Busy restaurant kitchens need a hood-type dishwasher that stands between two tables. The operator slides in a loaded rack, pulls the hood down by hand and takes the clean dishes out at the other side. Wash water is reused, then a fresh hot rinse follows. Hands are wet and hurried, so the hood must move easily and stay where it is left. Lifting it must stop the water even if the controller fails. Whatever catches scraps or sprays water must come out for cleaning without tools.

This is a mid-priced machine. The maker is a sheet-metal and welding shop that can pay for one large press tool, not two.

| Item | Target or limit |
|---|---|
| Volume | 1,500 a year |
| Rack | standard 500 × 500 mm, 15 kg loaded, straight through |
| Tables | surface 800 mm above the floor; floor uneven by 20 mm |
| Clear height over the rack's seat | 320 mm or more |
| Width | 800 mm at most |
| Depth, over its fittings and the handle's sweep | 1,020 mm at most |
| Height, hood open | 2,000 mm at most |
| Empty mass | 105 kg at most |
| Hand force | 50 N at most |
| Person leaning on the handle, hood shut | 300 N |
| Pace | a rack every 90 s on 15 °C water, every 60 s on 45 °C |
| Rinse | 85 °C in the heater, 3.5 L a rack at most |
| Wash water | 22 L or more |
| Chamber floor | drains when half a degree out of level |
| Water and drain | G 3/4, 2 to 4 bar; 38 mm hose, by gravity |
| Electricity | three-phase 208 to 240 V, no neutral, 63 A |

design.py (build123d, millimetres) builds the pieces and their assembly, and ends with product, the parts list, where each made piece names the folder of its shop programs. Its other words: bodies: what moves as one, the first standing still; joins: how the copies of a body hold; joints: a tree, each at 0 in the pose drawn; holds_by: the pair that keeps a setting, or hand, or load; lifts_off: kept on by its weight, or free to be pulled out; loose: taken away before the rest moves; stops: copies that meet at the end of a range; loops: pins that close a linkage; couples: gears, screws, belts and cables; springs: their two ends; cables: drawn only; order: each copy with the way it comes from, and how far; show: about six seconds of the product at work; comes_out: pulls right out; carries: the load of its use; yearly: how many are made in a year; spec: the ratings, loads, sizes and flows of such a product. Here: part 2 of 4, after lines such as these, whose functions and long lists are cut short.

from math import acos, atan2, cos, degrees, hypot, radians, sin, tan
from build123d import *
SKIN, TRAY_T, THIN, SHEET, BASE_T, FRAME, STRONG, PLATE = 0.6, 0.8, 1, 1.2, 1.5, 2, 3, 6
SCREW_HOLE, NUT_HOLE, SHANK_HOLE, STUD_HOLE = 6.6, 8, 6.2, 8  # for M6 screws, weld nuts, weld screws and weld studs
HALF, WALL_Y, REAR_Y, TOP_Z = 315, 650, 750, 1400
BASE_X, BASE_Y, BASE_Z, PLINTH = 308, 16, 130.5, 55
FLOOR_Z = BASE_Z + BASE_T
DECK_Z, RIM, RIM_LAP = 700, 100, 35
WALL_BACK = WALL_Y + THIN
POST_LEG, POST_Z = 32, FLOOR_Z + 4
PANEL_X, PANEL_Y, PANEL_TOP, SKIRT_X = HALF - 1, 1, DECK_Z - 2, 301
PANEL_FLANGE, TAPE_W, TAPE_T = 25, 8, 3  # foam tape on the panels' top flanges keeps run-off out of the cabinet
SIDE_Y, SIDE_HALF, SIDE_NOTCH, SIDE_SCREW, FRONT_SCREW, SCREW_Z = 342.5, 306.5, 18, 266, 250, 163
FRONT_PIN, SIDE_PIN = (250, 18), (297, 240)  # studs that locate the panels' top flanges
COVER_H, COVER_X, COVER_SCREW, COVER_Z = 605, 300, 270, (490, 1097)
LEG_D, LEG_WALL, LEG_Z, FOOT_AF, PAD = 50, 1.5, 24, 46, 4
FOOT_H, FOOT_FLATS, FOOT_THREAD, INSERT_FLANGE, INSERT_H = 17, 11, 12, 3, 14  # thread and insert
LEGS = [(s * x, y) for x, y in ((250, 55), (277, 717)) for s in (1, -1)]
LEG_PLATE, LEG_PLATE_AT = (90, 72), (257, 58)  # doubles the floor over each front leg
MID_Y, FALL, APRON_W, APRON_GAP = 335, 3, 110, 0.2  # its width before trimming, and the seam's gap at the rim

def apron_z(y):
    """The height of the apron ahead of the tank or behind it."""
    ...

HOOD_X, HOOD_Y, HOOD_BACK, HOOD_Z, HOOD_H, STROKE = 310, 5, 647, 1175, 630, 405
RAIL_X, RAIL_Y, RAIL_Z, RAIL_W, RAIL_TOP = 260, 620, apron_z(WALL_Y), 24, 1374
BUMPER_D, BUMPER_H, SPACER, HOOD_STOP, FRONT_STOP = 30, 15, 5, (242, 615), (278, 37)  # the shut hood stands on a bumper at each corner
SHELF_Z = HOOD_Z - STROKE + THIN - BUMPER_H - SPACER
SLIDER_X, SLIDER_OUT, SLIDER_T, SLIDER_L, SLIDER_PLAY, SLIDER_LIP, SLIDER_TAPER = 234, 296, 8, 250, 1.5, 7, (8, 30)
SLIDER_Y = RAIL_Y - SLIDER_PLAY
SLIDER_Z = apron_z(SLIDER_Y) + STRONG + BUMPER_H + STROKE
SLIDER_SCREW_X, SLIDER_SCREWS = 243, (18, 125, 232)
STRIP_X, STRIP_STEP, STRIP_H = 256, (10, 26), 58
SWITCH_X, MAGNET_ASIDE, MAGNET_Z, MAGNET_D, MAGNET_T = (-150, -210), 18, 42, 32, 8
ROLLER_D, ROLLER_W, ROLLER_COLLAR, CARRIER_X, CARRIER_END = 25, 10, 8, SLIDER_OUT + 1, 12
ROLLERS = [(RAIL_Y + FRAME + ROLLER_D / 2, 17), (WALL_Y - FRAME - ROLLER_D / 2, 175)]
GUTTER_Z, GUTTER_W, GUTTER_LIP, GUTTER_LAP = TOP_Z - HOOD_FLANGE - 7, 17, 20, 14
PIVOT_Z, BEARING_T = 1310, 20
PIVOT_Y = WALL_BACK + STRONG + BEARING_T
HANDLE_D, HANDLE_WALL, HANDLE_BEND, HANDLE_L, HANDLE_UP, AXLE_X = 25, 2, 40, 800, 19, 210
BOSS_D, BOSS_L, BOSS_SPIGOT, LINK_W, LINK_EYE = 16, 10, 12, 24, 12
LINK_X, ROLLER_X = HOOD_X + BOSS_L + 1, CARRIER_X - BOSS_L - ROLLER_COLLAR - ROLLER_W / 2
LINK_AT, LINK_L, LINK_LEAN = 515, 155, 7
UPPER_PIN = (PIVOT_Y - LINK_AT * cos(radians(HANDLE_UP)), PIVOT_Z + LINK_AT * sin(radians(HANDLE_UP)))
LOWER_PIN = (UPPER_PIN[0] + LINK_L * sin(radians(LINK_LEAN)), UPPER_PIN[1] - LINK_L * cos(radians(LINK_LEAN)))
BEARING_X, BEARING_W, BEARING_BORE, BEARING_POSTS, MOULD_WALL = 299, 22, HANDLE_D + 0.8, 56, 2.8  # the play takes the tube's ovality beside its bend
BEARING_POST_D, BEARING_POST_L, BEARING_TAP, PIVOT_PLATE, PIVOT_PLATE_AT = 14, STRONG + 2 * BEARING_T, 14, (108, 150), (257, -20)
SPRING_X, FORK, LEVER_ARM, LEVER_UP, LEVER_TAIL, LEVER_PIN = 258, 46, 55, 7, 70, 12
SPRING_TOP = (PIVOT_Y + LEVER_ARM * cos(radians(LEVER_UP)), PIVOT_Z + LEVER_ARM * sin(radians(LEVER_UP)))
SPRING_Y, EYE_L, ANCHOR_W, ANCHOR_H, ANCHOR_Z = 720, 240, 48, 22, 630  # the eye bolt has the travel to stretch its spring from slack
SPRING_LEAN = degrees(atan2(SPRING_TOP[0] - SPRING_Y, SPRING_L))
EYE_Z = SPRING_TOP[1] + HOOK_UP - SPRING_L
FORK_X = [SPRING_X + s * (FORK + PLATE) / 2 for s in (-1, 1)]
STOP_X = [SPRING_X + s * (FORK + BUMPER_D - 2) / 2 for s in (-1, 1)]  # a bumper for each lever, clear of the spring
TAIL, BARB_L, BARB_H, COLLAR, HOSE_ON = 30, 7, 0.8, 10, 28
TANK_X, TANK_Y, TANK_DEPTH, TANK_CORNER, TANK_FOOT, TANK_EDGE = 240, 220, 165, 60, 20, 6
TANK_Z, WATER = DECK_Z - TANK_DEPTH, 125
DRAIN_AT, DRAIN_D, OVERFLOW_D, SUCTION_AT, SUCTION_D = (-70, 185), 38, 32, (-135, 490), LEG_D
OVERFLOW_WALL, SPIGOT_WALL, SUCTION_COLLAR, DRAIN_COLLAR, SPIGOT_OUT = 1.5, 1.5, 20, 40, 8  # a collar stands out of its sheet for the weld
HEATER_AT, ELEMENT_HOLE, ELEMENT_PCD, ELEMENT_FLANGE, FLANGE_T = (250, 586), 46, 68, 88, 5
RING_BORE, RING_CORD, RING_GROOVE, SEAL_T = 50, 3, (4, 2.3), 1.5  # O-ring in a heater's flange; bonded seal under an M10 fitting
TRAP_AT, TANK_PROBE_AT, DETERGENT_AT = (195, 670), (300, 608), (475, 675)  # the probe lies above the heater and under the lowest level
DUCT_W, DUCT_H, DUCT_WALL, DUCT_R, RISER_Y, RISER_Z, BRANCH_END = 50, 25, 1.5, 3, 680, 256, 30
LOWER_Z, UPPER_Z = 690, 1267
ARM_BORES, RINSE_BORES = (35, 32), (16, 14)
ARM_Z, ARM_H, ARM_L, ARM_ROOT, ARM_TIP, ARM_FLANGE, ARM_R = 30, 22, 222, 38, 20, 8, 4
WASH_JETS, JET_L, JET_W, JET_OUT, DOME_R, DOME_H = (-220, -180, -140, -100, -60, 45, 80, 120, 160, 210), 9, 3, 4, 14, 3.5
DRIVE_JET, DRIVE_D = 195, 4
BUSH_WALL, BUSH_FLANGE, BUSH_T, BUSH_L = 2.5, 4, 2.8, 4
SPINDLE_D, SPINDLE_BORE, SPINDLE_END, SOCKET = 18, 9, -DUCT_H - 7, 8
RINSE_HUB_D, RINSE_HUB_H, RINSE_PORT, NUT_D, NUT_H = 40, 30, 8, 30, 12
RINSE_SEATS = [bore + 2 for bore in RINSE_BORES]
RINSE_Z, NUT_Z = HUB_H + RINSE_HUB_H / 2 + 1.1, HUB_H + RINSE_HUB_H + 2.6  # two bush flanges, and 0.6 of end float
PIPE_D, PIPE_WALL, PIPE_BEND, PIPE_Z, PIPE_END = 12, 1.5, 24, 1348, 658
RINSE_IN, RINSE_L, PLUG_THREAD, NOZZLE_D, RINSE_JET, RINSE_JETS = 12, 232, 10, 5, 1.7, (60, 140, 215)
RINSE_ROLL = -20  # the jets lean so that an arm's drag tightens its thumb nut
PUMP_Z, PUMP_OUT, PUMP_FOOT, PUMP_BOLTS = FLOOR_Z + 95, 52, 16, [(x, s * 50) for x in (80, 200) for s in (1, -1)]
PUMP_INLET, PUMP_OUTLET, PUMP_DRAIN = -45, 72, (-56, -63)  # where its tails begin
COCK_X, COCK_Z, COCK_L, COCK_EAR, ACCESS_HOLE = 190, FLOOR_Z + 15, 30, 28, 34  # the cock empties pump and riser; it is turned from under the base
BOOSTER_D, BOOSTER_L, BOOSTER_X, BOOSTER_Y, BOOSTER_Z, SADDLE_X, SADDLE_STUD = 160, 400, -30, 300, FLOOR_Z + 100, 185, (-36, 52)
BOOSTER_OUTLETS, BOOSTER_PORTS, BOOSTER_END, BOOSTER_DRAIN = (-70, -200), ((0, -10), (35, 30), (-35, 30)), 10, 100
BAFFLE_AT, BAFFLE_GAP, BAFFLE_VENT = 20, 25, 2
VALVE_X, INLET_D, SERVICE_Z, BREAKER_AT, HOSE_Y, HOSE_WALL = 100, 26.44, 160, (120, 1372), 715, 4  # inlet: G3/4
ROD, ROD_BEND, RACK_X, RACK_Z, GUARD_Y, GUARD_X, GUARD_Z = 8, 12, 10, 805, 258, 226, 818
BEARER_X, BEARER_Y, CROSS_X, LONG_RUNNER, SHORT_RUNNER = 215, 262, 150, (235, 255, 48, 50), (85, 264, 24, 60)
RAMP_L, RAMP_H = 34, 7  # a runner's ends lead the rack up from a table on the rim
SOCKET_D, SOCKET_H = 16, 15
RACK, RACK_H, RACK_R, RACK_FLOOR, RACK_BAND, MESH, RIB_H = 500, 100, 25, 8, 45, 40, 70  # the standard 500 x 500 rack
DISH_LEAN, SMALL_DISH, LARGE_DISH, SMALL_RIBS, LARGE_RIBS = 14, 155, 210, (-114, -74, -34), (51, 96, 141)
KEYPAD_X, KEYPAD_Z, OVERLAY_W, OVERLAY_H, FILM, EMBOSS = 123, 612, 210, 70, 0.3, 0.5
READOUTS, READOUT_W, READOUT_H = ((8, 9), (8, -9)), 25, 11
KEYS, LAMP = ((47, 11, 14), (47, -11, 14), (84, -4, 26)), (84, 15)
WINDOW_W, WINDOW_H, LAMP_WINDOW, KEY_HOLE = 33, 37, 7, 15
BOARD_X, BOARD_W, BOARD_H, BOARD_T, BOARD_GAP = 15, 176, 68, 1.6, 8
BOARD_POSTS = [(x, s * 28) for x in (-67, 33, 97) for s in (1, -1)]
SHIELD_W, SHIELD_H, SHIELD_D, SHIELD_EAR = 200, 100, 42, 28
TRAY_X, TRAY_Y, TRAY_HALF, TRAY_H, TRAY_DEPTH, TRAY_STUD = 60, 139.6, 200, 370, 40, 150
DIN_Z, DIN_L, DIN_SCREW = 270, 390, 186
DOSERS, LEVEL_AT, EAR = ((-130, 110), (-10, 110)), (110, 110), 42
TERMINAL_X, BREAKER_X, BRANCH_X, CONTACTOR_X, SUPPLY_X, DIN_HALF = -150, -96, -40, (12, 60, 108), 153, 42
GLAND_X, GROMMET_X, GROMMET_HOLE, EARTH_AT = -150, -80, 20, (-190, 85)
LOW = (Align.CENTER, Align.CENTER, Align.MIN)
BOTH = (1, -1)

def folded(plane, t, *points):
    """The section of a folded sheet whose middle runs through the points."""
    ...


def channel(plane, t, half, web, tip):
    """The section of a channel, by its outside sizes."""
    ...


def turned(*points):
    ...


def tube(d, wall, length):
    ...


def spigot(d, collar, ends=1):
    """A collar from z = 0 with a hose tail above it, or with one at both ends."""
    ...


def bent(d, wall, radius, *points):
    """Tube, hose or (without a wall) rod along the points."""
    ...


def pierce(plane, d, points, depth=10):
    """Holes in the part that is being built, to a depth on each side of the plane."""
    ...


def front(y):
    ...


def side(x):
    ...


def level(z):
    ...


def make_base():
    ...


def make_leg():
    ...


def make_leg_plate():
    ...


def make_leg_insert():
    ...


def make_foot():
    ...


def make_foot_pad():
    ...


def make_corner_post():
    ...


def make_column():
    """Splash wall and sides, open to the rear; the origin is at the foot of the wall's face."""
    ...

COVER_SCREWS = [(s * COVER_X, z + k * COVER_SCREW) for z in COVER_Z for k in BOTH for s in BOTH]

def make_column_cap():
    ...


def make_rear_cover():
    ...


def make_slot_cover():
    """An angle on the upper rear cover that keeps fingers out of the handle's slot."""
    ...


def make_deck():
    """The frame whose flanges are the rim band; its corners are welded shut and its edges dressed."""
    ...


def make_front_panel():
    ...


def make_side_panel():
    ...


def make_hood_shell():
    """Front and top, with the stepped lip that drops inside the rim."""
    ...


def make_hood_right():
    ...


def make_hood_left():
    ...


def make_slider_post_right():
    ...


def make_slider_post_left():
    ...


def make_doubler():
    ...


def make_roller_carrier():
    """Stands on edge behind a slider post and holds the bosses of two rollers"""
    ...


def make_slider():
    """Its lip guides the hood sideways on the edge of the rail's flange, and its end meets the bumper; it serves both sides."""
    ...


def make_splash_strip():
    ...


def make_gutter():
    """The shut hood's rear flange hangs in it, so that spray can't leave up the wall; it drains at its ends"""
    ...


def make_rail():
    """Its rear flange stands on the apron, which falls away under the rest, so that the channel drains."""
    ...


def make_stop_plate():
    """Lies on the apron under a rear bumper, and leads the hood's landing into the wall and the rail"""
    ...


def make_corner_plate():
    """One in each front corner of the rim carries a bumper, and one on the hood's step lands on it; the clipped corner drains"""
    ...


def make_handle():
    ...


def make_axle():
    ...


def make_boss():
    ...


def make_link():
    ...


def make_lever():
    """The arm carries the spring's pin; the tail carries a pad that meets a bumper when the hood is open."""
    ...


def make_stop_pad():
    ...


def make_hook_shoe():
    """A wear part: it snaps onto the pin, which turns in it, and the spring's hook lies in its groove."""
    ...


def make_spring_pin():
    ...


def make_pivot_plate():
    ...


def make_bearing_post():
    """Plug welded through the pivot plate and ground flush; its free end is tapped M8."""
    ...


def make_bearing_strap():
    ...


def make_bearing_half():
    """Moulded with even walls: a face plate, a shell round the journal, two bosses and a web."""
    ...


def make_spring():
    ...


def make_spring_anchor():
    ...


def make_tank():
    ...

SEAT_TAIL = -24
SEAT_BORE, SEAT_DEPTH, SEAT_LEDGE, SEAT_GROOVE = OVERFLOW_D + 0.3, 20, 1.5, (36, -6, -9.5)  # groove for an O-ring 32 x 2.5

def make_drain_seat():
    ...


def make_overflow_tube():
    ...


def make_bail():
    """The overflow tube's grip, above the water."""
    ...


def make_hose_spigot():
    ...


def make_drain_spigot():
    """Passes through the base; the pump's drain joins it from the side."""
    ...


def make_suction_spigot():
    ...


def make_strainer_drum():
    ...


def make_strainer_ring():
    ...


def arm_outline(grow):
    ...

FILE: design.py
def arm_form(grow):
    """The pressed shape, solid down to its flange: the inside of the arm, or with grow its outside."""
    with BuildPart() as form:
        extrude(Pos(Z=grow) * arm_outline(grow), amount=ARM_H - 2 * SHEET)
        fillet(form.edges().group_by(Axis.Z)[-1], ARM_R + grow)
        root = form.edges().group_by(Axis.Z)[0]
        extrude(Pos(Z=grow) * arm_outline(ARM_FLANGE), amount=-SHEET)
        fillet([edge for edge in form.edges() if any((edge @ 0.5 - r @ 0.5).length < 0.01 for r in root)], 3 * SHEET - grow)
        with BuildSketch(Plane.XZ) as dome:
            with Locations((0, ARM_H - SHEET + DOME_H - DOME_R)):
                Circle(DOME_R - SHEET + grow)
            with Locations((0, ARM_H - 3 * SHEET)):
                Rectangle(DOME_R, DOME_R, align=Align.MIN, mode=Mode.INTERSECT)
        cap = revolve(dome.sketch, Axis.Z, mode=Mode.PRIVATE)
        with Locations(*[(x, 0) for x in WASH_JETS]):
            add(cap)
    return form.part


DRIVE_JETS = [(s * DRIVE_JET, s * (ARM_TIP + 3), ARM_H / 2 - SHEET) for s in BOTH]
# A slot over a dome throws a fan along the arm; the end slots lie outward, and fan to 40 degrees for the rack's corners
JET_SLOTS = [WASH_JETS[0] - JET_OUT, *WASH_JETS[1:-1], WASH_JETS[-1] + JET_OUT]
ARM_HOLES = [bore + 2 * BUSH_WALL for bore in ARM_BORES]


def make_wash_arm():
    with BuildPart() as arm:
        add(arm_form(SHEET))
        add(arm_form(0), mode=Mode.SUBTRACT)
        with BuildSketch(level(ARM_H)):
            Circle(ARM_HOLES[1] / 2)
            with Locations(*[(x, 0) for x in JET_SLOTS]):
                SlotOverall(JET_L, JET_W)
        extrude(amount=10, both=True, mode=Mode.SUBTRACT)
        for x, y, z in DRIVE_JETS:  # their reaction turns the arm
            pierce(front(y), DRIVE_D, [(x, z)])
    return arm.part


def make_wash_arm_floor():
    with BuildPart() as floor:
        extrude(arm_outline(ARM_FLANGE), amount=SHEET)
        Hole(ARM_HOLES[0] / 2)
    return floor.part


BUSH_BARB = SHEET + 0.8


def arm_bush(bore):
    """Snaps into the arm's sheet."""
    r = bore / 2 + BUSH_WALL
    return turned((r - 0.6, BUSH_L), (r + 0.3, BUSH_BARB), (r + 0.3, SHEET + 0.2), (r - 0.05, SHEET + 0.2), (r - 0.05, 0),
                  (r + BUSH_FLANGE, -0.2), (r + BUSH_FLANGE, -BUSH_T), (bore / 2, -BUSH_T), (bore / 2, BUSH_L))


def make_inner_bush():
    return arm_bush(ARM_BORES[0])


def make_outer_bush():
    return arm_bush(ARM_BORES[1])


RINSE_STEP = 3.5


def make_rinse_hub():
    def drilled(d):
        return turned((0, -d / 2 * tan(radians(31))), (d / 2, 0), (d / 2, RINSE_HUB_D), (0, RINSE_HUB_D))

    with BuildPart() as hub:
        Cylinder(RINSE_HUB_D / 2, RINSE_HUB_H)
        Hole(RINSE_SEATS[1] / 2)  # both seats H7, for flanged bushes
        add(at((0, 0, RINSE_STEP), -Z) * drilled(RINSE_SEATS[0]), mode=Mode.SUBTRACT)
        pierce(Plane.YZ, RINSE_PORT, [(0, 0)], RINSE_HUB_D)
        for s in BOTH:
            add(at(s * RINSE_IN * X, s * X) * drilled(PIPE_D + 0.1), mode=Mode.SUBTRACT)
    return hub.part


def make_rinse_tube():
    with BuildPart() as pipe:
        add(tube(PIPE_D, PIPE_WALL, RINSE_L))
        pierce(level(RINSE_L), 10, [(0, 0)])  # tapped M10 x 1 for the end plug
        pierce(side(PIPE_D / 2), NOZZLE_D + 0.1, [(0, z) for z in RINSE_JETS], PIPE_D / 2)
    return pipe.part


def make_thumb_nut():
    with BuildPart() as nut:
        Cylinder(NUT_D / 2, NUT_H, align=LOW)
        chamfer(nut.edges().filter_by(GeomType.CIRCLE), 1)
        Hole(5)
    return nut.part


PIPE_TOP = UPPER_Z - SPINDLE_END - SOCKET
FEED_PATH = [(0, 0, 0), (0, 0, PIPE_Z - PIPE_TOP), (0, PIPE_END - MID_Y, PIPE_Z - PIPE_TOP)]
PIPE_FOOT = TANK_Z - 15
LOWER_FEED_L = LOWER_Z + SPINDLE_END + SOCKET - PIPE_FOOT


def make_upper_feed():
    return bent(PIPE_D, PIPE_WALL, PIPE_BEND, *FEED_PATH)


def make_lower_feed():
    return tube(PIPE_D, PIPE_WALL, LOWER_FEED_L)


def make_nipple():
    return spigot(PIPE_D, COLLAR)


def make_booster_shell():
    with BuildPart() as shell:
        add(Pos(Z=-BOOSTER_L / 2) * tube(BOOSTER_D, FRAME, BOOSTER_L))
        pierce(front(BOOSTER_D / 2), PIPE_D + 2.2, [(0, x - BOOSTER_X) for x in BOOSTER_OUTLETS])
        pierce(front(-BOOSTER_D / 2), BOSS_SPIGOT + 0.2, [(0, BOOSTER_DRAIN - BOOSTER_X)])
    return shell.part


def make_booster_head():
    return tube(BOOSTER_D, (BOOSTER_D - ELEMENT_HOLE) / 2, PLATE)


def make_booster_end():
    with BuildPart() as end:
        Cylinder(BOOSTER_D / 2, BOOSTER_END, align=LOW)
        pierce(Plane.XY, PIPE_D + 2.2, BOOSTER_PORTS[:1])
        pierce(Plane.XY, 10, BOOSTER_PORTS[1:])  # tapped M10 for the probe and the rinse-aid injector
    return end.part


def make_baffle():
    """Breaks the inlet's jet and lays the cold water along the booster's floor, where it lifts the hot water to the outlets."""
    r = BOOSTER_D / 2 - FRAME - 0.1
    with BuildPart() as baffle:
        with BuildSketch():
            Circle(r)
            with Locations((0, (BAFFLE_GAP - BAFFLE_VENT) / 2)):
                Rectangle(BOOSTER_D, 2 * r - BAFFLE_GAP - BAFFLE_VENT, mode=Mode.INTERSECT)
        extrude(amount=FRAME)
        pierce(Plane.XY, 8, [BOOSTER_PORTS[1]])  # the probe reaches through
    return baffle.part


def make_saddle():
    with BuildPart() as saddle:
        extrude(folded(Plane.XZ, FRAME, (-50, FRAME / 2), (0, FRAME / 2), (0, 45)), amount=66, both=True)
        pierce(Plane.YZ, BOOSTER_D, [(0, BOOSTER_Z - FLOOR_Z)])
        pierce(Plane.XY, STUD_HOLE, [(SADDLE_STUD[0], s * SADDLE_STUD[1]) for s in BOTH])
    return saddle.part


# ---------------------------------------------------------------- rack support
def runner_path(y, x, drop, angle):
    dx, dz = drop * cos(radians(angle)), drop * sin(radians(angle))
    end = [(x - RAMP_L, 0, 0), (x, 0, -RAMP_H), (x + dx, 0, -RAMP_H - dz)]
    return [(-u, v, w) for u, v, w in end[::-1]] + end


BEARER_Z = RACK_Z - 1.5 * ROD
BEARER_H = BEARER_Z - apron_z(MID_Y + BEARER_Y + ROD / 2)
BEARER_PATH = [(0, -BEARER_Y, -BEARER_H), (0, -BEARER_Y, 0), (0, BEARER_Y, 0), (0, BEARER_Y, -BEARER_H)]
CROSS_PATH = [(0, s * (GUARD_Y + ROD), z) for s, z in ((-1, GUARD_Z + ROD / 2 - BEARER_Z), (-1, 0), (1, 0), (1, GUARD_Z + ROD / 2 - BEARER_Z))]
GUARD_PATH = [(-GUARD_X, 8, 0), (22 - GUARD_X, 0, 0), (GUARD_X - 22, 0, 0), (GUARD_X, 8, 0)]


def make_long_runner():
    return bent(ROD, 0, ROD_BEND, *runner_path(*LONG_RUNNER))


def make_short_runner():
    return bent(ROD, 0, ROD_BEND, *runner_path(*SHORT_RUNNER))


def make_bearer():
    return bent(ROD, 0, ROD_BEND, *BEARER_PATH)


def make_cross_bar():
    return bent(ROD, 0, ROD_BEND, *CROSS_PATH)


def make_guard_rail():
    return bent(ROD, 0, ROD_BEND, *GUARD_PATH)


def make_leg_socket():
    return tube(SOCKET_D, PIPE_WALL, SOCKET_H)


# ---------------------------------------------------------------- controls
def overlay_outline():
    with BuildSketch() as outline:
        RectangleRounded(OVERLAY_W, OVERLAY_H, 3)
        with Locations(*READOUTS):
            RectangleRounded(READOUT_W, READOUT_H, 1.5, mode=Mode.SUBTRACT)
        with Locations(LAMP):
            Circle(1.6, mode=Mode.SUBTRACT)
    return outline.sketch


def make_overlay():
    with BuildPart() as overlay:
        extrude(overlay_outline(), amount=FILM)
        for z, mode in ((FILM, Mode.ADD), (0, Mode.SUBTRACT)):
            for x, y, d in KEYS:
                with Locations((x, y, z)):
                    Cone(d / 2 + EMBOSS, d / 2, EMBOSS, align=LOW, mode=mode)
    return overlay.part


def make_window():
    with BuildPart() as window:
        with BuildSketch():
            RectangleRounded(WINDOW_W, WINDOW_H, 2)
        extrude(amount=-THIN)
    return window.part


def make_lamp_window():
    with BuildPart() as window:
        with BuildSketch():
            Circle(LAMP_WINDOW / 2)
        extrude(amount=-THIN)
    return window.part


def make_control_board():
    with BuildPart() as board:
        with BuildSketch():
            with Locations((BOARD_X, 0)):
                Rectangle(BOARD_W, BOARD_H)
            with Locations(*BOARD_POSTS):
                Circle(1.6, mode=Mode.SUBTRACT)
        extrude(amount=BOARD_T)
    return board.part


SHIELD_STUDS = [(s * (SHIELD_W + SHIELD_EAR + 4) / 2, 0) for s in BOTH]


def make_board_cover():
    """Keeps drips and splashes off the board; the wires leave below"""
    h, x, top = THIN / 2, SHIELD_W / 2, SHIELD_H / 2
    with BuildPart() as cover:
        extrude(folded(level(-top), THIN, (-x - SHIELD_EAR, h), (-x, h), (-x, SHIELD_D), (x, SHIELD_D), (x, h), (x + SHIELD_EAR, h)), amount=SHIELD_H - 3 * h, dir=(0, 0, 1))
        extrude(folded(Plane.YZ, THIN, (SHIELD_D, 0), (SHIELD_D, top), (0, top)), amount=x - 3 * h, both=True)
        with Locations((0, 0, top)):  # the roof overhangs the sides
            Box(SHIELD_W + 10, SHIELD_D - 3 * h, THIN, align=(Align.CENTER, Align.MIN, Align.CENTER))
        pierce(Plane.XZ, STUD_HOLE, SHIELD_STUDS)
    return cover.part

def make_electrical_tray():
    with BuildPart() as tray:
        extrude(channel(level(2 * TRAY_T), TRAY_T, TRAY_HALF, 0, -TRAY_DEPTH), amount=TRAY_H - 4 * TRAY_T, dir=(0, 0, 1))
        h = TRAY_T / 2  # the long upper flange is a drip roof
        extrude(folded(Plane.YZ, TRAY_T, (-TRAY_DEPTH, h), (-h, h), (-h, TRAY_H - h), (-95, TRAY_H - h)), amount=TRAY_HALF - 2 * TRAY_T, both=True)
        pierce(Plane.XY, STUD_HOLE, [(s * TRAY_STUD, -TRAY_DEPTH / 2) for s in BOTH])
        pierce(Plane.XZ, NUT_HOLE, [(s * DIN_SCREW, DIN_Z) for s in BOTH])
    return tray.part


# ---------------------------------------------------------------- bought parts
def make_pan_screw(d, length, head, high):
    with BuildPart() as screw:
        Cylinder(head / 2, high, align=LOW)
        fillet(screw.edges().group_by(Axis.Z)[-1], 0.55 * high)
        with Locations((0, 0, high)):  # cross recess
            Box(0.9 * d, 0.2 * d, high, mode=Mode.SUBTRACT)
            Box(0.2 * d, 0.9 * d, high, mode=Mode.SUBTRACT)
        with Locations((0, 0, -length)):
            Cylinder(d / 2, length, align=LOW)
    return screw.part


def make_nut(d, af, high, flange=0):
    with BuildPart() as nut:
        with BuildSketch():
            RegularPolygon(af / 2, 6, major_radius=False)
        extrude(amount=high)
        if flange:
            Cylinder(flange / 2, 1.5, align=LOW)
        Hole(d / 2)
    return nut.part


def make_lock_nut():
    with BuildPart() as nut:
        add(make_nut(6, 10, 5.2))
        add(Pos(Z=5.2) * tube(9.4, 1.7, 1.8))
    return nut.part


def make_bolt(d, length, af, high):
    with BuildPart() as bolt:
        with BuildSketch():
            RegularPolygon(af / 2, 6, major_radius=False)
        extrude(amount=high)
        with Locations((0, 0, -length)):
            Cylinder(d / 2, length, align=LOW)
    return bolt.part


def make_stud(d, length):
    return turned((0, 0), (d / 2 + 0.75, 0), (d / 2 + 0.75, 1), (d / 2, 1), (d / 2, length), (0, length))


def make_weld_nut():
    """As welded: it lies on the sheet at z = 0, and its collar centres it in the hole."""
    with BuildPart() as nut:
        add(make_nut(6, 11, 5))
        with Locations((0, 0, -0.7)):
            Cylinder(NUT_HOLE / 2 - 0.05, 0.7, align=LOW)
        Hole(3)
    return nut.part


def make_weld_screw():
    """As welded: its head lies under the sheet, whose far face is z = 0."""
    return turned((0, -2.2), (7, -2.2), (7, 0), (3, 0), (3, 15.4), (2.4, 16), (0, 16))


def make_bumper():
    return turned((0, 8), (4, 8), (4, 0), (BUMPER_D / 2, 0), (BUMPER_D / 2, BUMPER_H), (0, BUMPER_H))


def make_flanged_bush(seat, length):
    """As pressed in, with a wall and a flange of 1 mm and a running fit on an h9 shaft."""
    r = seat / 2
    return turned((r - 0.97, 1), (r + 3, 1), (r + 3, 0), (r, 0), (r, 1 - length), (r - 0.97, 1 - length))


def make_shoulder_screw():
    """The shoulder seats at z = 0."""
    top = PLATE + 2
    with BuildPart() as screw:
        add(turned((0, -10), (4, -10), (4, 0), (5, 0), (5, top), (8, top), (8, top + 2.5), (7, top + 3.5), (0, top + 3.5)))
        with BuildSketch(level(top + 3.5)):
            RegularPolygon(2.5, 6, major_radius=False)
        extrude(amount=-3, mode=Mode.SUBTRACT)
    return screw.part


def make_roller_stud():
    """The hexagon seats at z = 0."""
    top = ROLLER_COLLAR + ROLLER_W + 0.2
    with BuildPart() as stud:
        add(turned((0, -10), (4, -10), (4, top), (6, top), (6, top + 1.5), (0, top + 1.5)))
        add(make_nut(8, 13, ROLLER_COLLAR))
    return stud.part


def make_roller():
    with BuildPart() as roller:
        add(tube(ROLLER_D, ROLLER_D / 2 - 4.03, ROLLER_W))
        fillet(roller.edges().filter_by(GeomType.CIRCLE).sort_by(SortBy.RADIUS)[-2:], 2)
    return roller.part


def make_eye_bolt():
    with BuildPart() as bolt:
        Cylinder(10, 12, rotation=(0, 90, 0))
        with Locations((0, 0, -EYE_L)):
            Cylinder(5, EYE_L, align=LOW)
        pierce(Plane.YZ, 10, [(0, 0)])
    return bolt.part


def make_end_plug():
    with BuildPart() as plug:
        add(turned((0, -8), (5, -8), (5, 0), (7, 0), (7, 3), (0, 3)))
        with BuildSketch(level(3)):
            RegularPolygon(2.5, 6, major_radius=False)
        extrude(amount=-5, mode=Mode.SUBTRACT)
    return plug.part


def make_nozzle():
    """Its shank stands in the tube's wall; the slot spreads the jet to a fan along the arm."""
    with BuildPart() as nozzle:
        add(turned((RINSE_JET / 2, -2), (NOZZLE_D / 2, -2), (NOZZLE_D / 2, 0), (4, 0), (4, 4), (RINSE_JET / 2, 4)))
        with Locations((0, 0, 4)):
            Box(8, RINSE_JET + 0.3, 3, mode=Mode.SUBTRACT)
    return nozzle.part


def make_hose_clamp(d):
    with BuildPart() as clamp:
        Cylinder(d / 2 + 0.8, 9)
        with Locations((d / 2 + 4, 0)):
            Cylinder(4, 18, rotation=(90, 0, 0))
        Hole(d / 2)
    return clamp.part


def make_wash_pump():
    """The inlet faces -x, the outlet +y, and the drain at the foot of the volute -y."""
    along_x, foot = (0, 90, 0), FLOOR_Z - PUMP_Z
    ports = [(SUCTION_D, at((PUMP_INLET, 0, 0), -X), 25), (DRAIN_D, at((0, PUMP_OUTLET, PUMP_OUT), Y), PUMP_OUTLET), (PIPE_D, at((0, *PUMP_DRAIN), -Y), -PUMP_DRAIN[0])]
    with BuildPart() as pump:
        Cylinder(75, 60, rotation=along_x)
        with Locations((140, 0)):
            Cylinder(68, 230, rotation=along_x)
        with Locations((140, 0, foot)):
            Box(150, 124, PUMP_FOOT, align=LOW)
            Box(90, 60, -foot, align=LOW)
        with Locations((150, 0, 60)):
            Box(80, 80, 40, align=LOW)
        for d, port, deep in ports:
            with Locations(port * Pos(Z=-deep)):
                add(spigot(d, deep))
                Cylinder(d / 2 - SPIGOT_WALL, deep, align=LOW, mode=Mode.SUBTRACT)
        Cylinder(68, 44, rotation=along_x, mode=Mode.SUBTRACT)
        pierce(level(foot), 8, PUMP_BOLTS, PUMP_FOOT)  # tapped M8 in the motor's metal foot
    return pump.part


def make_drain_cock():
    """The tails lie along x; it stands on two ears."""
    floor = FLOOR_Z - COCK_Z
    with BuildPart() as cock:
        with BuildSketch(level(floor)):
            SlotCenterToCenter(2 * COCK_EAR, 18, rotation=90)
        extrude(amount=4)
        Box(COCK_L, 24, -2 * floor)
        for s in BOTH:
            add(at((0, 0, 0), s * X) * spigot(PIPE_D, COCK_L / 2))
        pierce(Plane.YZ, PIPE_D - 2 * SPIGOT_WALL, [(0, 0)], COCK_L)
        pierce(level(floor), STUD_HOLE, [(0, s * COCK_EAR) for s in BOTH])
        pierce(level(floor), 8.06, [(0, 0)], -floor)
        Sphere(8.03, mode=Mode.SUBTRACT)
    return cock.part


def make_cock_handle():
    with BuildPart() as handle:
        Sphere(8)
        with Locations((0, 0, -22)):
            Cylinder(4, 22, align=LOW)
            Box(6, ACCESS_HOLE - 4, 14, align=(Align.CENTER, Align.CENTER, Align.MAX))
        pierce(Plane.XZ, PIPE_D - 2 * SPIGOT_WALL, [(0, 0)])
    return handle.part


def make_element(length, hairpins):
    """Hairpins along -z from a three-hole flange."""
    wide, deep = RING_GROOVE
    with BuildPart() as element:
        Cylinder(ELEMENT_FLANGE / 2, FLANGE_T, align=LOW)
        Cylinder(24, 48, align=LOW)
        add(tube(RING_BORE + 2 * RING_CORD + 0.5, wide, deep), mode=Mode.SUBTRACT)
        with PolarLocations(ELEMENT_PCD / 2, 3):
            Cylinder(STUD_HOLE / 2, FLANGE_T, align=LOW, mode=Mode.SUBTRACT)
        with PolarLocations(10, hairpins):
            add(bent(7, 0, 8, (0, -10, 0), (0, -10, -length), (0, 10, -length), (0, 10, 0)).moved(Pos(4, 0)))
    return element.part


def make_probe(reach):
    """A hexagon with an M10 thread and a sheath along -z."""
    with BuildPart() as probe:
        add(turned((0, -reach), (3, -reach), (3, -12), (5, -12), (5, 0), (3, 0), (3, 20), (0, 20)))
        add(make_nut(6, 17, 6))
    return probe.part


def make_injector():
    with BuildPart() as injector:
        add(make_probe(14))
        Hole(1.5)
    return injector.part


def make_air_trap():
    """A bell, open below, with an M10 nipple through the tank's wall."""
    with BuildPart() as trap:
        with Locations((-16, 0, -115)):
            Box(32, 36, 130, align=LOW)
        with Locations((10, 0)):
            Cylinder(5, 24, rotation=(0, 90, 0))
        with Locations((-16, 0, -115)):
            Box(28, 32, 127, align=LOW, mode=Mode.SUBTRACT)
        pierce(side(10), 4, [(0, 0)], 15)
    return trap.part


def make_inlet_valve():
    """Its G3/4 nose points to +y and its outlet up; the regulator in the nose gives 2.8 litres in a rinse of 11 s, from 2 to 10 bar."""
    y = HOSE_Y - REAR_Y + THIN + BASE_T
    with BuildPart() as valve:
        with Locations((0, -24, 0)):
            Box(36, 48, 36)
        with Locations((0, 10, 0)):
            Cylinder(INLET_D / 2, 26, rotation=(90, 0, 0))
        with Locations((0, y, 0)):
            add(spigot(PIPE_D, 22))
        with Locations((0, -66, 0)):
            Cylinder(17, 36, rotation=(90, 0, 0))
        pierce(front(0), 6, [(0, 0)], 38)
        for middle in (-17, 29):
            pierce(front(middle), 12, [(0, 0)], 21)
        pierce(level(25), SPINDLE_BORE, [(0, y)], 25)
    return valve.part


def make_vacuum_breaker():
    y = HOSE_Y - WALL_BACK
    with BuildPart() as breaker:
        Box(2 * EAR + 20, 4, 24, align=(Align.CENTER, Align.MIN, Align.CENTER))
        Box(60, y + 14, 44, align=(Align.CENTER, Align.MIN, Align.CENTER))
        for s in BOTH:
            add(at((20 * s, y, -20), -Z) * spigot(PIPE_D, 2))
        with Locations((0, y, 0)):
            Box(52, 20, 30, mode=Mode.SUBTRACT)
        pierce(level(-30), SPINDLE_BORE, [(20, y), (-20, y)], 20)
        pierce(Plane.XZ, STUD_HOLE, [(s * EAR, 0) for s in BOTH])
    return breaker.part


def make_eared_unit(d, high):
    """A round unit on a plate with two ears: dosing pump or level switch."""
    with BuildPart() as unit:
        with BuildSketch():
            SlotCenterToCenter(2 * EAR, 20)
        extrude(amount=4)
        Cylinder(d / 2, high, align=LOW)
        with Locations((12, -d / 2, high - 10), (-12, -d / 2, high - 10)):
            Cylinder(3, 24, rotation=(90, 0, 0))
        pierce(Plane.XY, STUD_HOLE, [(s * EAR, 0) for s in BOTH])
    return unit.part


def make_reed_switch():
    with BuildPart() as switch:
        Box(44, 18, 6, align=LOW)
        Hole(STUD_HOLE / 2)
    return switch.part


def make_din_rail():
    """EN 60715 top-hat rail, 35 x 7.5."""
    with BuildPart() as rail:
        with BuildSketch(Plane.YZ):
            Polygon((0, 0), (13.5, 0), (13.5, 6.5), (17.5, 6.5), (17.5, 7.5), (12.5, 7.5), (12.5, 1), (0, 1), align=None)
            mirror(about=Plane.YZ)
        extrude(amount=DIN_L / 2, both=True)
        pierce(Plane.XY, SCREW_HOLE, [(s * DIN_SCREW, 0) for s in BOTH])
    return rail.part


def make_din_unit(wide, high):
    """A housing with a nose between its terminal rows, whose foot clips over the rail."""
    with BuildPart() as unit:
        with BuildSketch(Plane.YZ):
            Polygon((0, 7.5), (17.5, 7.5), (17.5, 6.5), (17, 6.5), (17.5, 3), (DIN_HALF, 3), (DIN_HALF, high - 15), (22, high - 15), (22, high), (0, high), align=None)
            mirror(about=Plane.YZ)
        extrude(amount=wide / 2, both=True)
    return unit.part


def make_cable_gland():
    with BuildPart() as gland:
        add(make_nut(21, 36, 22))
        add(turned((10.5, -10), (16, -10), (16, 0), (17, 22), (17, 28), (12, 35), (10.5, 35)))
    return gland.part


def make_grommet():
    r = GROMMET_HOLE / 2
    return turned((r - 2.5, 2), (r + 2.5, 2), (r + 2.5, 0), (r, 0), (r, -BASE_T), (r + 2.5, -BASE_T), (r + 2.5, -BASE_T - 2), (r - 2.5, -BASE_T - 2))


def make_earth_lug():
    with BuildPart() as lug:
        Cylinder(5.5, 2, align=LOW)
        with Locations((7, 0)):
            Box(10, 6, 2, align=LOW)
        Hole(3.2)
        add(Pos(11.5, 0, 3.4) * Rot(Y=90) * tube(6.8, 1, 9))
    return lug.part


def make_readout():
    """Three seven-segment digits."""
    with BuildPart() as readout:
        Box(22.5, 10, 6, align=LOW)
        with BuildSketch(level(6)):
            with GridLocations(7.5, 1, 3, 1):
                with GridLocations(1, 3.4, 1, 3):
                    Rectangle(3, 0.8)
                with GridLocations(4.2, 3.4, 2, 2):
                    Rectangle(0.8, 2.8)
        extrude(amount=-0.3, mode=Mode.SUBTRACT)
    return readout.part


def make_rack():
    """Lattice walls, a grip in each side, a barred floor and ribs for plates."""
    half, high = RACK / 2, RACK_H - RACK_BAND - 3
    with BuildSketch(Plane.XZ) as lattice:
        with Locations((0, RACK_BAND + high / 2)):
            with GridLocations(MESH, 1, 10, 1):
                Polygon((MESH / 2 - 2, 0), (0, high / 2 - 2.5), (2 - MESH / 2, 0), (0, 2.5 - high / 2), align=None)
            with GridLocations(MESH, 1, 11, 1):
                for s in BOTH:
                    Polygon((0, s * 2.5), (MESH / 2 - 2, s * high / 2), (2 - MESH / 2, s * high / 2), align=None)
            Rectangle(10 * MESH, high, mode=Mode.INTERSECT)
    with BuildPart() as rack:
        with BuildSketch():
            RectangleRounded(RACK, RACK, RACK_R)
            RectangleRounded(RACK - 8, RACK - 8, RACK_R - 4, mode=Mode.SUBTRACT)
        extrude(amount=RACK_H)
        with BuildSketch(level(RACK_BAND)):  # the lattice stands back from the lower band
            Rectangle(RACK, RACK)
            RectangleRounded(RACK - 3, RACK - 3, RACK_R - 1.5, mode=Mode.SUBTRACT)
        extrude(amount=RACK_H, mode=Mode.SUBTRACT)
        for turn in (0, 90):
            extrude(Rot(Z=turn) * lattice.sketch, amount=RACK, both=True, mode=Mode.SUBTRACT)
        with GridLocations(MESH, 1, 11, 1):
            Box(5, RACK - 4, RACK_FLOOR, align=LOW)
        with Locations((0, -210), (0, -170), (0, 200)):
            Box(RACK - 4, 5, RACK_FLOOR, align=LOW)
        foot, top = [(z - RACK_FLOOR) * tan(radians(DISH_LEAN)) for z in (0, RIB_H)]
        with BuildSketch(Plane.YZ):
            with Locations(*[(y, 0) for y in SMALL_RIBS + LARGE_RIBS]):
                Polygon((foot, 0), (foot + 3, 0), (top + 3, RIB_H), (top, RIB_H), align=None)
        extrude(amount=half - 4, both=True)
        with PolarLocations(half - 6, 4):
            Box(12, 116, 34, align=LOW)
            with Locations((4, 0)):
                Box(12, 110, 31, align=LOW, mode=Mode.SUBTRACT)
    return rack.part


def make_dish(d):
    """A plate, face down on z = 0."""
    r, high = d / 2, d / 10
    with BuildPart() as dish:
        with BuildSketch(Plane.XZ):
            with BuildLine():
                Polyline((0.55 * r, high - 4), (0, high - 4), (0, high), (0.55 * r, high))
                TangentArc((0.55 * r, high), (r, 2.5), tangent=(1, 0))
                Polyline((r, 2.5), (r, 0), (r - 4, 0))
                TangentArc((0.55 * r, high - 4), (r - 4, 0), tangent=(1, 0))
            make_face()
        revolve(axis=Axis.Z)
    return dish.part


def make_bowl():
    """A bowl, face down."""
    with BuildPart() as bowl:
        with BuildSketch(Plane.XZ):
            with BuildLine():
                RadiusArc((52, 0), (26, 88), -110)
                Polyline((26, 88), (26, 96), (22, 96), (22, 90), (0, 90), (0, 85), (23, 85))
                RadiusArc((23, 85), (48, 0), 106)
                Line((48, 0), (52, 0))
            make_face()
        revolve(axis=Axis.Z)
    return bowl.part


# Hoses, by the points that they run through
FREE = TAIL - HOSE_ON  # between a hose's end and the root of its tail
SUCTION_PATH = [(*SUCTION_AT, TANK_Z - SPIGOT_OUT - FREE), (*SUCTION_AT, PUMP_Z), (PUMP_INLET - FREE, SUCTION_AT[1], PUMP_Z)]
NIPPLE_Z, INLET_X, INLET_Z = BOOSTER_Z + BOOSTER_D / 2 - FRAME - 1, BOOSTER_X + BOOSTER_L / 2, BOOSTER_Z + BOOSTER_PORTS[0][1]
BARB_Z, CLEAR_Y, TEE_X = BREAKER_AT[1] - 22 - FREE, 675, DRAIN_AT[0] + DRAIN_D / 2 - 3
SUPPLY_PATH = [(VALVE_X, HOSE_Y, SERVICE_Z + 22 + FREE), (VALVE_X, HOSE_Y, 300), (VALVE_X, CLEAR_Y, 500), (VALVE_X, CLEAR_Y, 700), (VALVE_X, HOSE_Y, 1000), (VALVE_X, HOSE_Y, BARB_Z)]
BOOSTER_PATH = [(VALVE_X + 40, HOSE_Y, BARB_Z), (VALVE_X + 40, HOSE_Y, 1000), (VALVE_X + 40, CLEAR_Y, 700), (VALVE_X + 40, CLEAR_Y, 400), (255, BOOSTER_Y, 400),
                (255, BOOSTER_Y, INLET_Z), (INLET_X + BOOSTER_END / 2 + COLLAR + FREE, BOOSTER_Y, INLET_Z)]
RINSE_PATH = [(BOOSTER_OUTLETS[1], BOOSTER_Y, NIPPLE_Z + COLLAR + FREE), (BOOSTER_OUTLETS[1], BOOSTER_Y, 440), (BOOSTER_OUTLETS[1], CLEAR_Y, 440),
              (-70, CLEAR_Y, 600), (-70, CLEAR_Y, 700), (0, 734, 1200), (0, 734, PIPE_Z), (0, PIPE_END + COLLAR + FREE, PIPE_Z)]
LOWER_RINSE_PATH = [(BOOSTER_OUTLETS[0], BOOSTER_Y, NIPPLE_Z + COLLAR + FREE), (BOOSTER_OUTLETS[0], BOOSTER_Y, 380), (0, MID_Y, 450), (0, MID_Y, PIPE_FOOT - COLLAR - FREE)]
PUMP_DRAIN_PATH = [(0, SUCTION_AT[1] + PUMP_DRAIN[0] - FREE, PUMP_Z + PUMP_DRAIN[1]), (0, 380, PUMP_Z + PUMP_DRAIN[1]), (265, 380, COCK_Z + 8),
                   (265, DRAIN_AT[1], COCK_Z), (COCK_X + COCK_L / 2 + FREE, DRAIN_AT[1], COCK_Z)]


def make_hose(bore, radius, path):
    return bent(bore + 2 * HOSE_WALL, HOSE_WALL, radius, *path)


X, Y, Z = Vector(1, 0, 0), Vector(0, 1, 0), Vector(0, 0, 1)


def at(point, way=Z, x_dir=None):
    """The place of a piece whose z axis points the given way."""
    return Location(Plane(Vector(point), x_dir or (Y if abs(way.X) > 0.9 else X), way))


def on_apron(x, y):
    """The place of a piece that is welded square to the apron."""
    return Pos(x, y, apron_z(y)) * Rot(X=FALL if y > MID_Y else -FALL)


def clamps(path):
    """The places of the clamps at both ends of a hose."""
    ways = [(Vector(end), (Vector(onward) - Vector(end)).normalized()) for end, onward in (path[:2], path[:-3:-1])]
    return [at(end + 10 * way, way) for end, way in ways]


if __name__ == "__main__":
    panel_screw, slider_screw, board_screw = make_pan_screw(6, 10, 12, 4.6), make_pan_screw(6, 20, 12, 4.6), make_pan_screw(3, 6, 5.6, 2.4)
    weld_nut, stud, boss, bolt = make_weld_nut(), make_stud(6, 16), make_boss(), make_bolt(8, 16, 13, 5.3)
    nut6, nut10, washer = make_nut(6, 10, 6, 14.2), make_nut(10, 16, 8.4), tube(12, 2.8, 1.6)

    handle = Pos(0, PIVOT_Y, PIVOT_Z) * Rot(X=-HANDLE_UP)
    hood, tank, pump = Pos(Z=HOOD_Z), Pos(0, MID_Y, TANK_Z), Pos(0, SUCTION_AT[1], PUMP_Z)
    sprays = [at((0, MID_Y, LOWER_Z)), at((0, MID_Y, UPPER_Z), -Z)]
    rinse_tubes = [u * Rot(Z=90 * s) * Pos(Z=RINSE_Z) * Rot(X=RINSE_ROLL) * at(RINSE_IN * X, X, Z) for u in sprays for s in BOTH]
    branches = [at((0, MID_Y - BRANCH_END, LOWER_Z - DUCT_H / 2), Y), at((0, MID_Y - BRANCH_END, UPPER_Z + DUCT_H / 2), Y, -X)]
    elements = [at((-TANK_X - SHEET, *HEATER_AT), -X, Z), at((BOOSTER_X - BOOSTER_L / 2 - PLATE, BOOSTER_Y, BOOSTER_Z), -X, Z)]
    saddles = [Pos(BOOSTER_X - s * SADDLE_X, BOOSTER_Y, FLOOR_Z) * Rot(Z=90 - 90 * s) for s in BOTH]
    booster_ports = [at((INLET_X + BOOSTER_END, BOOSTER_Y + y, BOOSTER_Z + z), X) for y, z in BOOSTER_PORTS]
    tank_ports = [at((TANK_X + SHEET, *port), X) for port in (TANK_PROBE_AT, DETERGENT_AT)]
    probes, injectors = [[port * Pos(Z=SEAL_T) for port in pair] for pair in zip(tank_ports, booster_ports[1:])]
    keypad = at((KEYPAD_X, PANEL_Y, KEYPAD_Z), -Y)
    tray = at((TRAY_X, TRAY_Y - TRAY_T, FLOOR_Z), -Y)
    shield = Pos(KEYPAD_X + BOARD_X, PANEL_Y + THIN, KEYPAD_Z)

    magnets = [at((x + s * MAGNET_ASIDE, SLIDER_Y + STRIP_STEP[0] + SHEET, SLIDER_Z + MAGNET_Z), Y) for x, s in zip(SWITCH_X, BOTH)]

    reeds = [at((x, WALL_BACK, SLIDER_Z + MAGNET_Z - STROKE), Y) for x in SWITCH_X]
    rollers = [hood * at((s * CARRIER_X, *roller), -s * X) for s in BOTH for roller in ROLLERS]
    screens = [Pos(0, MID_Y, DECK_Z) * Rot(Z=turn) for turn in (0, 180)]
    booster_drain, cock = at((BOOSTER_DRAIN, BOOSTER_Y, BOOSTER_Z - BOOSTER_D / 2), -Z), Pos(COCK_X, DRAIN_AT[1], COCK_Z)
    nipples = [*[Pos(x, BOOSTER_Y, NIPPLE_Z) for x in BOOSTER_OUTLETS], booster_ports[0] * Pos(Z=-BOOSTER_END / 2),
               at((0, PIPE_END, PIPE_Z), Y), at((0, MID_Y, PIPE_FOOT), -Z), at((TEE_X, DRAIN_AT[1], COCK_Z), X)]
    pins = [(s, at((s * LINK_X, *pin), s * X), out) for s in BOTH for pin, out in ((UPPER_PIN, True), (LOWER_PIN, False))]
    eyes = [place * Pos(Z=PLATE) if out else place * Rot(X=180) for s, place, out in pins]  # link faces toward their bosses
    hood_stops = [on_apron(s * HOOD_STOP[0], HOOD_STOP[1]) for s in BOTH]
    front_stops = [Pos(s * FRONT_STOP[0], FRONT_STOP[1], SHELF_Z) for s in BOTH]
    corners = [(HALF - SHEET, SHEET, SHELF_Z - STRONG), (HOOD_X - 2 * THIN, HOOD_Y + 2 * THIN, HOOD_Z + THIN)]  # in the rim and in the hood
    bumpers = [at((s * x, WALL_BACK + STRONG, PIVOT_Z - LEVER_TAIL), Y) for s in BOTH for x in STOP_X]
    bearing_posts = [at((s * BEARING_X, WALL_BACK, PIVOT_Z + k * BEARING_POSTS / 2), Y) for s in BOTH for k in BOTH]
    slider_screws = [at((s * SLIDER_SCREW_X, SLIDER_Y - SLIDER_T - FRAME, SLIDER_Z + z), -Y) for z in SLIDER_SCREWS for s in BOTH]
    slider_nuts = [screw * at((0, 0, -FRAME - SLIDER_T), -Z) for screw in slider_screws[2:]]
    # screws into weld nuts: the place of the head, and the thickness that the screw passes
    fixings = [*[(at((s * FRONT_SCREW, BASE_Y - THIN, SCREW_Z), -Y), THIN + BASE_T) for s in BOTH],
               *[(at((s * (BASE_X + SKIN), SIDE_Y + k * SIDE_SCREW, SCREW_Z), s * X), SKIN + BASE_T) for s in BOTH for k in BOTH],
               *[(at((x, REAR_Y + SKIN, z), Y), SKIN + THIN) for x, z in COVER_SCREWS],
               *[(tray * Pos(s * DIN_SCREW, DIN_Z, 1), 1 + TRAY_T) for s in BOTH]]
    # weld studs: the place, and the thickness that the nut holds down
    studs = [*[(place * hole, FLANGE_T) for place in elements for hole in PolarLocations(ELEMENT_PCD / 2, 3).locations],
             *[(at((BREAKER_AT[0] + s * EAR, WALL_BACK, BREAKER_AT[1]), Y), 4) for s in BOTH], *[(place, 6) for place in reeds], *[(place, MAGNET_T) for place in magnets],
             *[(tray * Pos(x + s * EAR, z), 4) for x, z in (*DOSERS, LEVEL_AT) for s in BOTH], *[(shield * at((x, 0, z), Y), THIN) for x, z in SHIELD_STUDS]]
    panel_pins = [*[(s * FRONT_PIN[0], FRONT_PIN[1]) for s in BOTH], *[(s * SIDE_PIN[0], SIDE_Y + k * SIDE_PIN[1]) for s in BOTH for k in BOTH]]
    drain_path = [(*DRAIN_AT, TANK_Z + SEAT_TAIL - FREE), (*DRAIN_AT, BASE_Z - SPIGOT_OUT + DRAIN_COLLAR + FREE)]
    delivery_path = [(0, y, PUMP_Z + PUMP_OUT) for y in (SUCTION_AT[1] + PUMP_OUTLET + FREE, RISER_Y - DUCT_H / 2 - COLLAR - FREE)]
    cock_path = [(x, DRAIN_AT[1], COCK_Z) for x in (COCK_X - COCK_L / 2 - FREE, TEE_X + COLLAR + FREE)]
    small_hoses = (SUPPLY_PATH, BOOSTER_PATH, RINSE_PATH, LOWER_RINSE_PATH, PUMP_DRAIN_PATH, cock_path)

    def straight(bore, path):
        way = Vector(path[1]) - Vector(path[0])
        return at(path[0], way.normalized()) * tube(bore + 2 * HOSE_WALL, HOSE_WALL, way.length)

    def leaning(x, rib, d):
        """A plate stands on the rack's floor and leans back on a rib."""
        return Pos(RACK_X + x, MID_Y + rib, RACK_Z + RACK_FLOOR) * Rot(X=90 - DISH_LEAN) * Pos(0, d / 2)

    def copies(piece, places):
        return [piece.moved(place) for place in places]

    assembly = Compound(children=[
        Pos(Z=BASE_Z) * make_base(),  # Base-1
        *copies(make_leg(), [Pos(*leg, LEG_Z) for leg in LEGS]),  # Leg
        *copies(make_leg_insert(), [Pos(*leg, LEG_Z - INSERT_FLANGE) for leg in LEGS]),  # Leg insert
        *copies(make_leg_plate(), [Pos(s * LEG_PLATE_AT[0], LEG_PLATE_AT[1], FLOOR_Z) for s in BOTH]),  # Leg plate
        *copies(make_foot(), [Pos(*leg, PAD) for leg in LEGS]),  # Foot
        *copies(make_foot_pad(), [Pos(*leg) for leg in LEGS]),  # Foot pad
        *copies(turned((0, 0), (FOOT_THREAD / 2, 0), (FOOT_THREAD / 2, -60), (0, -60)), [Pos(*leg, PAD + 61) for leg in LEGS]),  # Foot stud
        *copies(make_corner_post(), [Pos(s * (BASE_X - BASE_T), BASE_Y + BASE_T, POST_Z) * Rot(Z=45 + 45 * s) for s in BOTH]),  # Corner post
        Pos(0, WALL_Y, BASE_Z) * make_column(),  # Column-1
        Pos(0, (WALL_Y + REAR_Y) / 2, TOP_Z - SHEET) * make_column_cap(),  # Column cap-1
        *copies(make_rear_cover(), [at((0, REAR_Y, z), Y, -X) for z in COVER_Z]),  # Rear cover
        *copies(make_slot_cover(), [Pos(Z=PIVOT_Z) * Rot(Y=turn) for turn in (0, 180)]),  # Slot cover
        Pos(Z=DECK_Z) * make_deck(),  # Deck-1
        make_front_panel(),  # Front panel-1
        *copies(make_side_panel(), [Pos(0, SIDE_Y) * Rot(Z=turn) for turn in (0, 180)]),  # Side panel
        Pos(0, PANEL_Y + 2 + TAPE_W / 2, PANEL_TOP) * Box(2 * SKIRT_X, TAPE_W, TAPE_T, align=LOW),  # Front tape-1
        *copies(Box(TAPE_W, 2 * (SIDE_HALF - SIDE_NOTCH), TAPE_T, align=LOW), [Pos(s * (PANEL_X - 2 - TAPE_W / 2), SIDE_Y, PANEL_TOP) for s in BOTH]),  # Side tape
        Pos(0, WALL_Y, GUTTER_Z) * make_gutter(),  # Gutter-1
        *copies(make_rail(), [Pos(s * RAIL_X, (RAIL_Y + WALL_Y) / 2, RAIL_Z) * Rot(Z=-90 * s) for s in BOTH]),  # Rail
        *copies(make_stop_plate(), hood_stops),  # Stop plate
        *copies(make_corner_plate(), [Pos(s * x, y, z) * Rot(Z=45 + 45 * s) for x, y, z in corners for s in BOTH]),  # Corner plate
        hood * make_hood_shell(),  # Hood shell-1
        hood * make_hood_right(),  # Hood right-1
        hood * make_hood_left(),  # Hood left-1
        hood * make_slider_post_right(),  # Slider post right-1
        hood * make_slider_post_left(),  # Slider post left-1
        *copies(make_doubler(), [at((s * (HOOD_X - THIN), *LOWER_PIN), -s * X) for s in BOTH]),  # Doubler
        *copies(make_roller_carrier(), [hood * at((s * (CARRIER_X + STRONG / 2), 0, 0), X) for s in BOTH]),  # Roller carrier
        *copies(boss, rollers),  # Roller boss
        *copies(make_roller_stud(), [place * Pos(Z=BOSS_L) for place in rollers]),  # Roller stud
        *copies(make_roller(), [place * Pos(Z=BOSS_L + ROLLER_COLLAR + 0.1) for place in rollers]),  # Roller
        *copies(make_slider(), [Pos(0, SLIDER_Y, SLIDER_Z + SLIDER_L / 2) * Rot(Y=turn) for turn in (0, 180)]),  # Slider
        Pos(0, SLIDER_Y, SLIDER_Z) * make_splash_strip(),  # Splash strip-1
        handle * make_handle(),  # Handle-1
        at((-AXLE_X, PIVOT_Y, PIVOT_Z), X) * make_axle(),  # Axle-1
        *copies(make_lever(), [at((s * x, PIVOT_Y, PIVOT_Z), X) for s in BOTH for x in FORK_X]),  # Lever
        *copies(make_spring_pin(), [at((s * SPRING_X, *SPRING_TOP), X) for s in BOTH]),  # Spring pin
        *copies(make_hook_shoe(), [at((s * SPRING_X, *SPRING_TOP), X) for s in BOTH]),  # Hook shoe
        *copies(make_stop_pad(), [place * Pos(Z=SPACER + BUMPER_H) for place in bumpers]),  # Stop pad
        *copies(boss, [eye * Pos(Z=1 + BOSS_L) * Rot(X=180) for eye in eyes]),  # Link boss
        *copies(make_link(), [at((s * (LINK_X + PLATE / 2) - PLATE / 2, *UPPER_PIN), X) * Rot(Z=LINK_LEAN - 90) for s in BOTH]),  # Link
        *copies(make_flanged_bush(LINK_EYE, PLATE + 1), eyes),  # Link bush
        *copies(make_shoulder_screw(), [eye * Pos(Z=1) * Rot(X=180) for eye in eyes]),  # Shoulder screw
        *copies(make_pivot_plate(), [at((s * PIVOT_PLATE_AT[0], WALL_BACK + STRONG / 2, PIVOT_Z + PIVOT_PLATE_AT[1]), -s * Y, s * X) * Pos(Z=-STRONG / 2) for s in BOTH]),  # Pivot plate
        *copies(make_bearing_post(), bearing_posts),  # Bearing post
        *copies(make_bearing_strap(), [at((s * BEARING_X, PIVOT_Y + BEARING_T, PIVOT_Z), Y, Z) for s in BOTH]),  # Bearing strap
        *copies(make_bearing_half(), [at((s * BEARING_X, PIVOT_Y, PIVOT_Z), X, k * Z) for k in (-1, 1) for s in BOTH]),  # Bearing half
        *copies(make_spring(), [Pos(s * SPRING_X, SPRING_Y, EYE_Z) * Rot(X=-SPRING_LEAN) * Rot(Z=90) for s in BOTH]),  # Spring
        Pos(0, SPRING_Y, ANCHOR_Z) * make_spring_anchor(),  # Spring anchor-1
        *copies(make_eye_bolt(), [Pos(s * SPRING_X, SPRING_Y, EYE_Z - 0.5) * Rot(Z=90) for s in BOTH]),  # Eye bolt
        *copies(make_nut(10, 17, 30), [Pos(s * SPRING_X, SPRING_Y, ANCHOR_Z + STRONG) for s in BOTH]),  # Long nut
        tank * make_tank(),  # Tank-1
        Pos(*DRAIN_AT, TANK_Z) * make_drain_seat(),  # Drain seat-1
        Pos(*DRAIN_AT, TANK_Z + sum(SEAT_GROOVE[1:]) / 2) * Torus(OVERFLOW_D / 2 + 1.25, 1.25),  # O-ring-1
        Pos(*DRAIN_AT, TANK_Z - SEAT_DEPTH) * make_overflow_tube(),  # Overflow tube-1
        Pos(*DRAIN_AT, TANK_Z + WATER) * make_bail(),  # Bail-1
        Pos(*DRAIN_AT, BASE_Z - SPIGOT_OUT) * make_drain_spigot(),  # Drain spigot-1
        at((0, RISER_Y - DUCT_H / 2, PUMP_Z + PUMP_OUT), -Y) * make_hose_spigot(),  # Hose spigot-1
        at((*SUCTION_AT, TANK_Z + SUCTION_COLLAR - SPIGOT_OUT), -Z) * make_suction_spigot(),  # Suction spigot-1
        Pos(*SUCTION_AT, TANK_Z) * make_strainer_ring(),  # Strainer ring-1
        Pos(*SUCTION_AT, TANK_Z + THIN) * make_strainer_drum(),  # Strainer drum-1
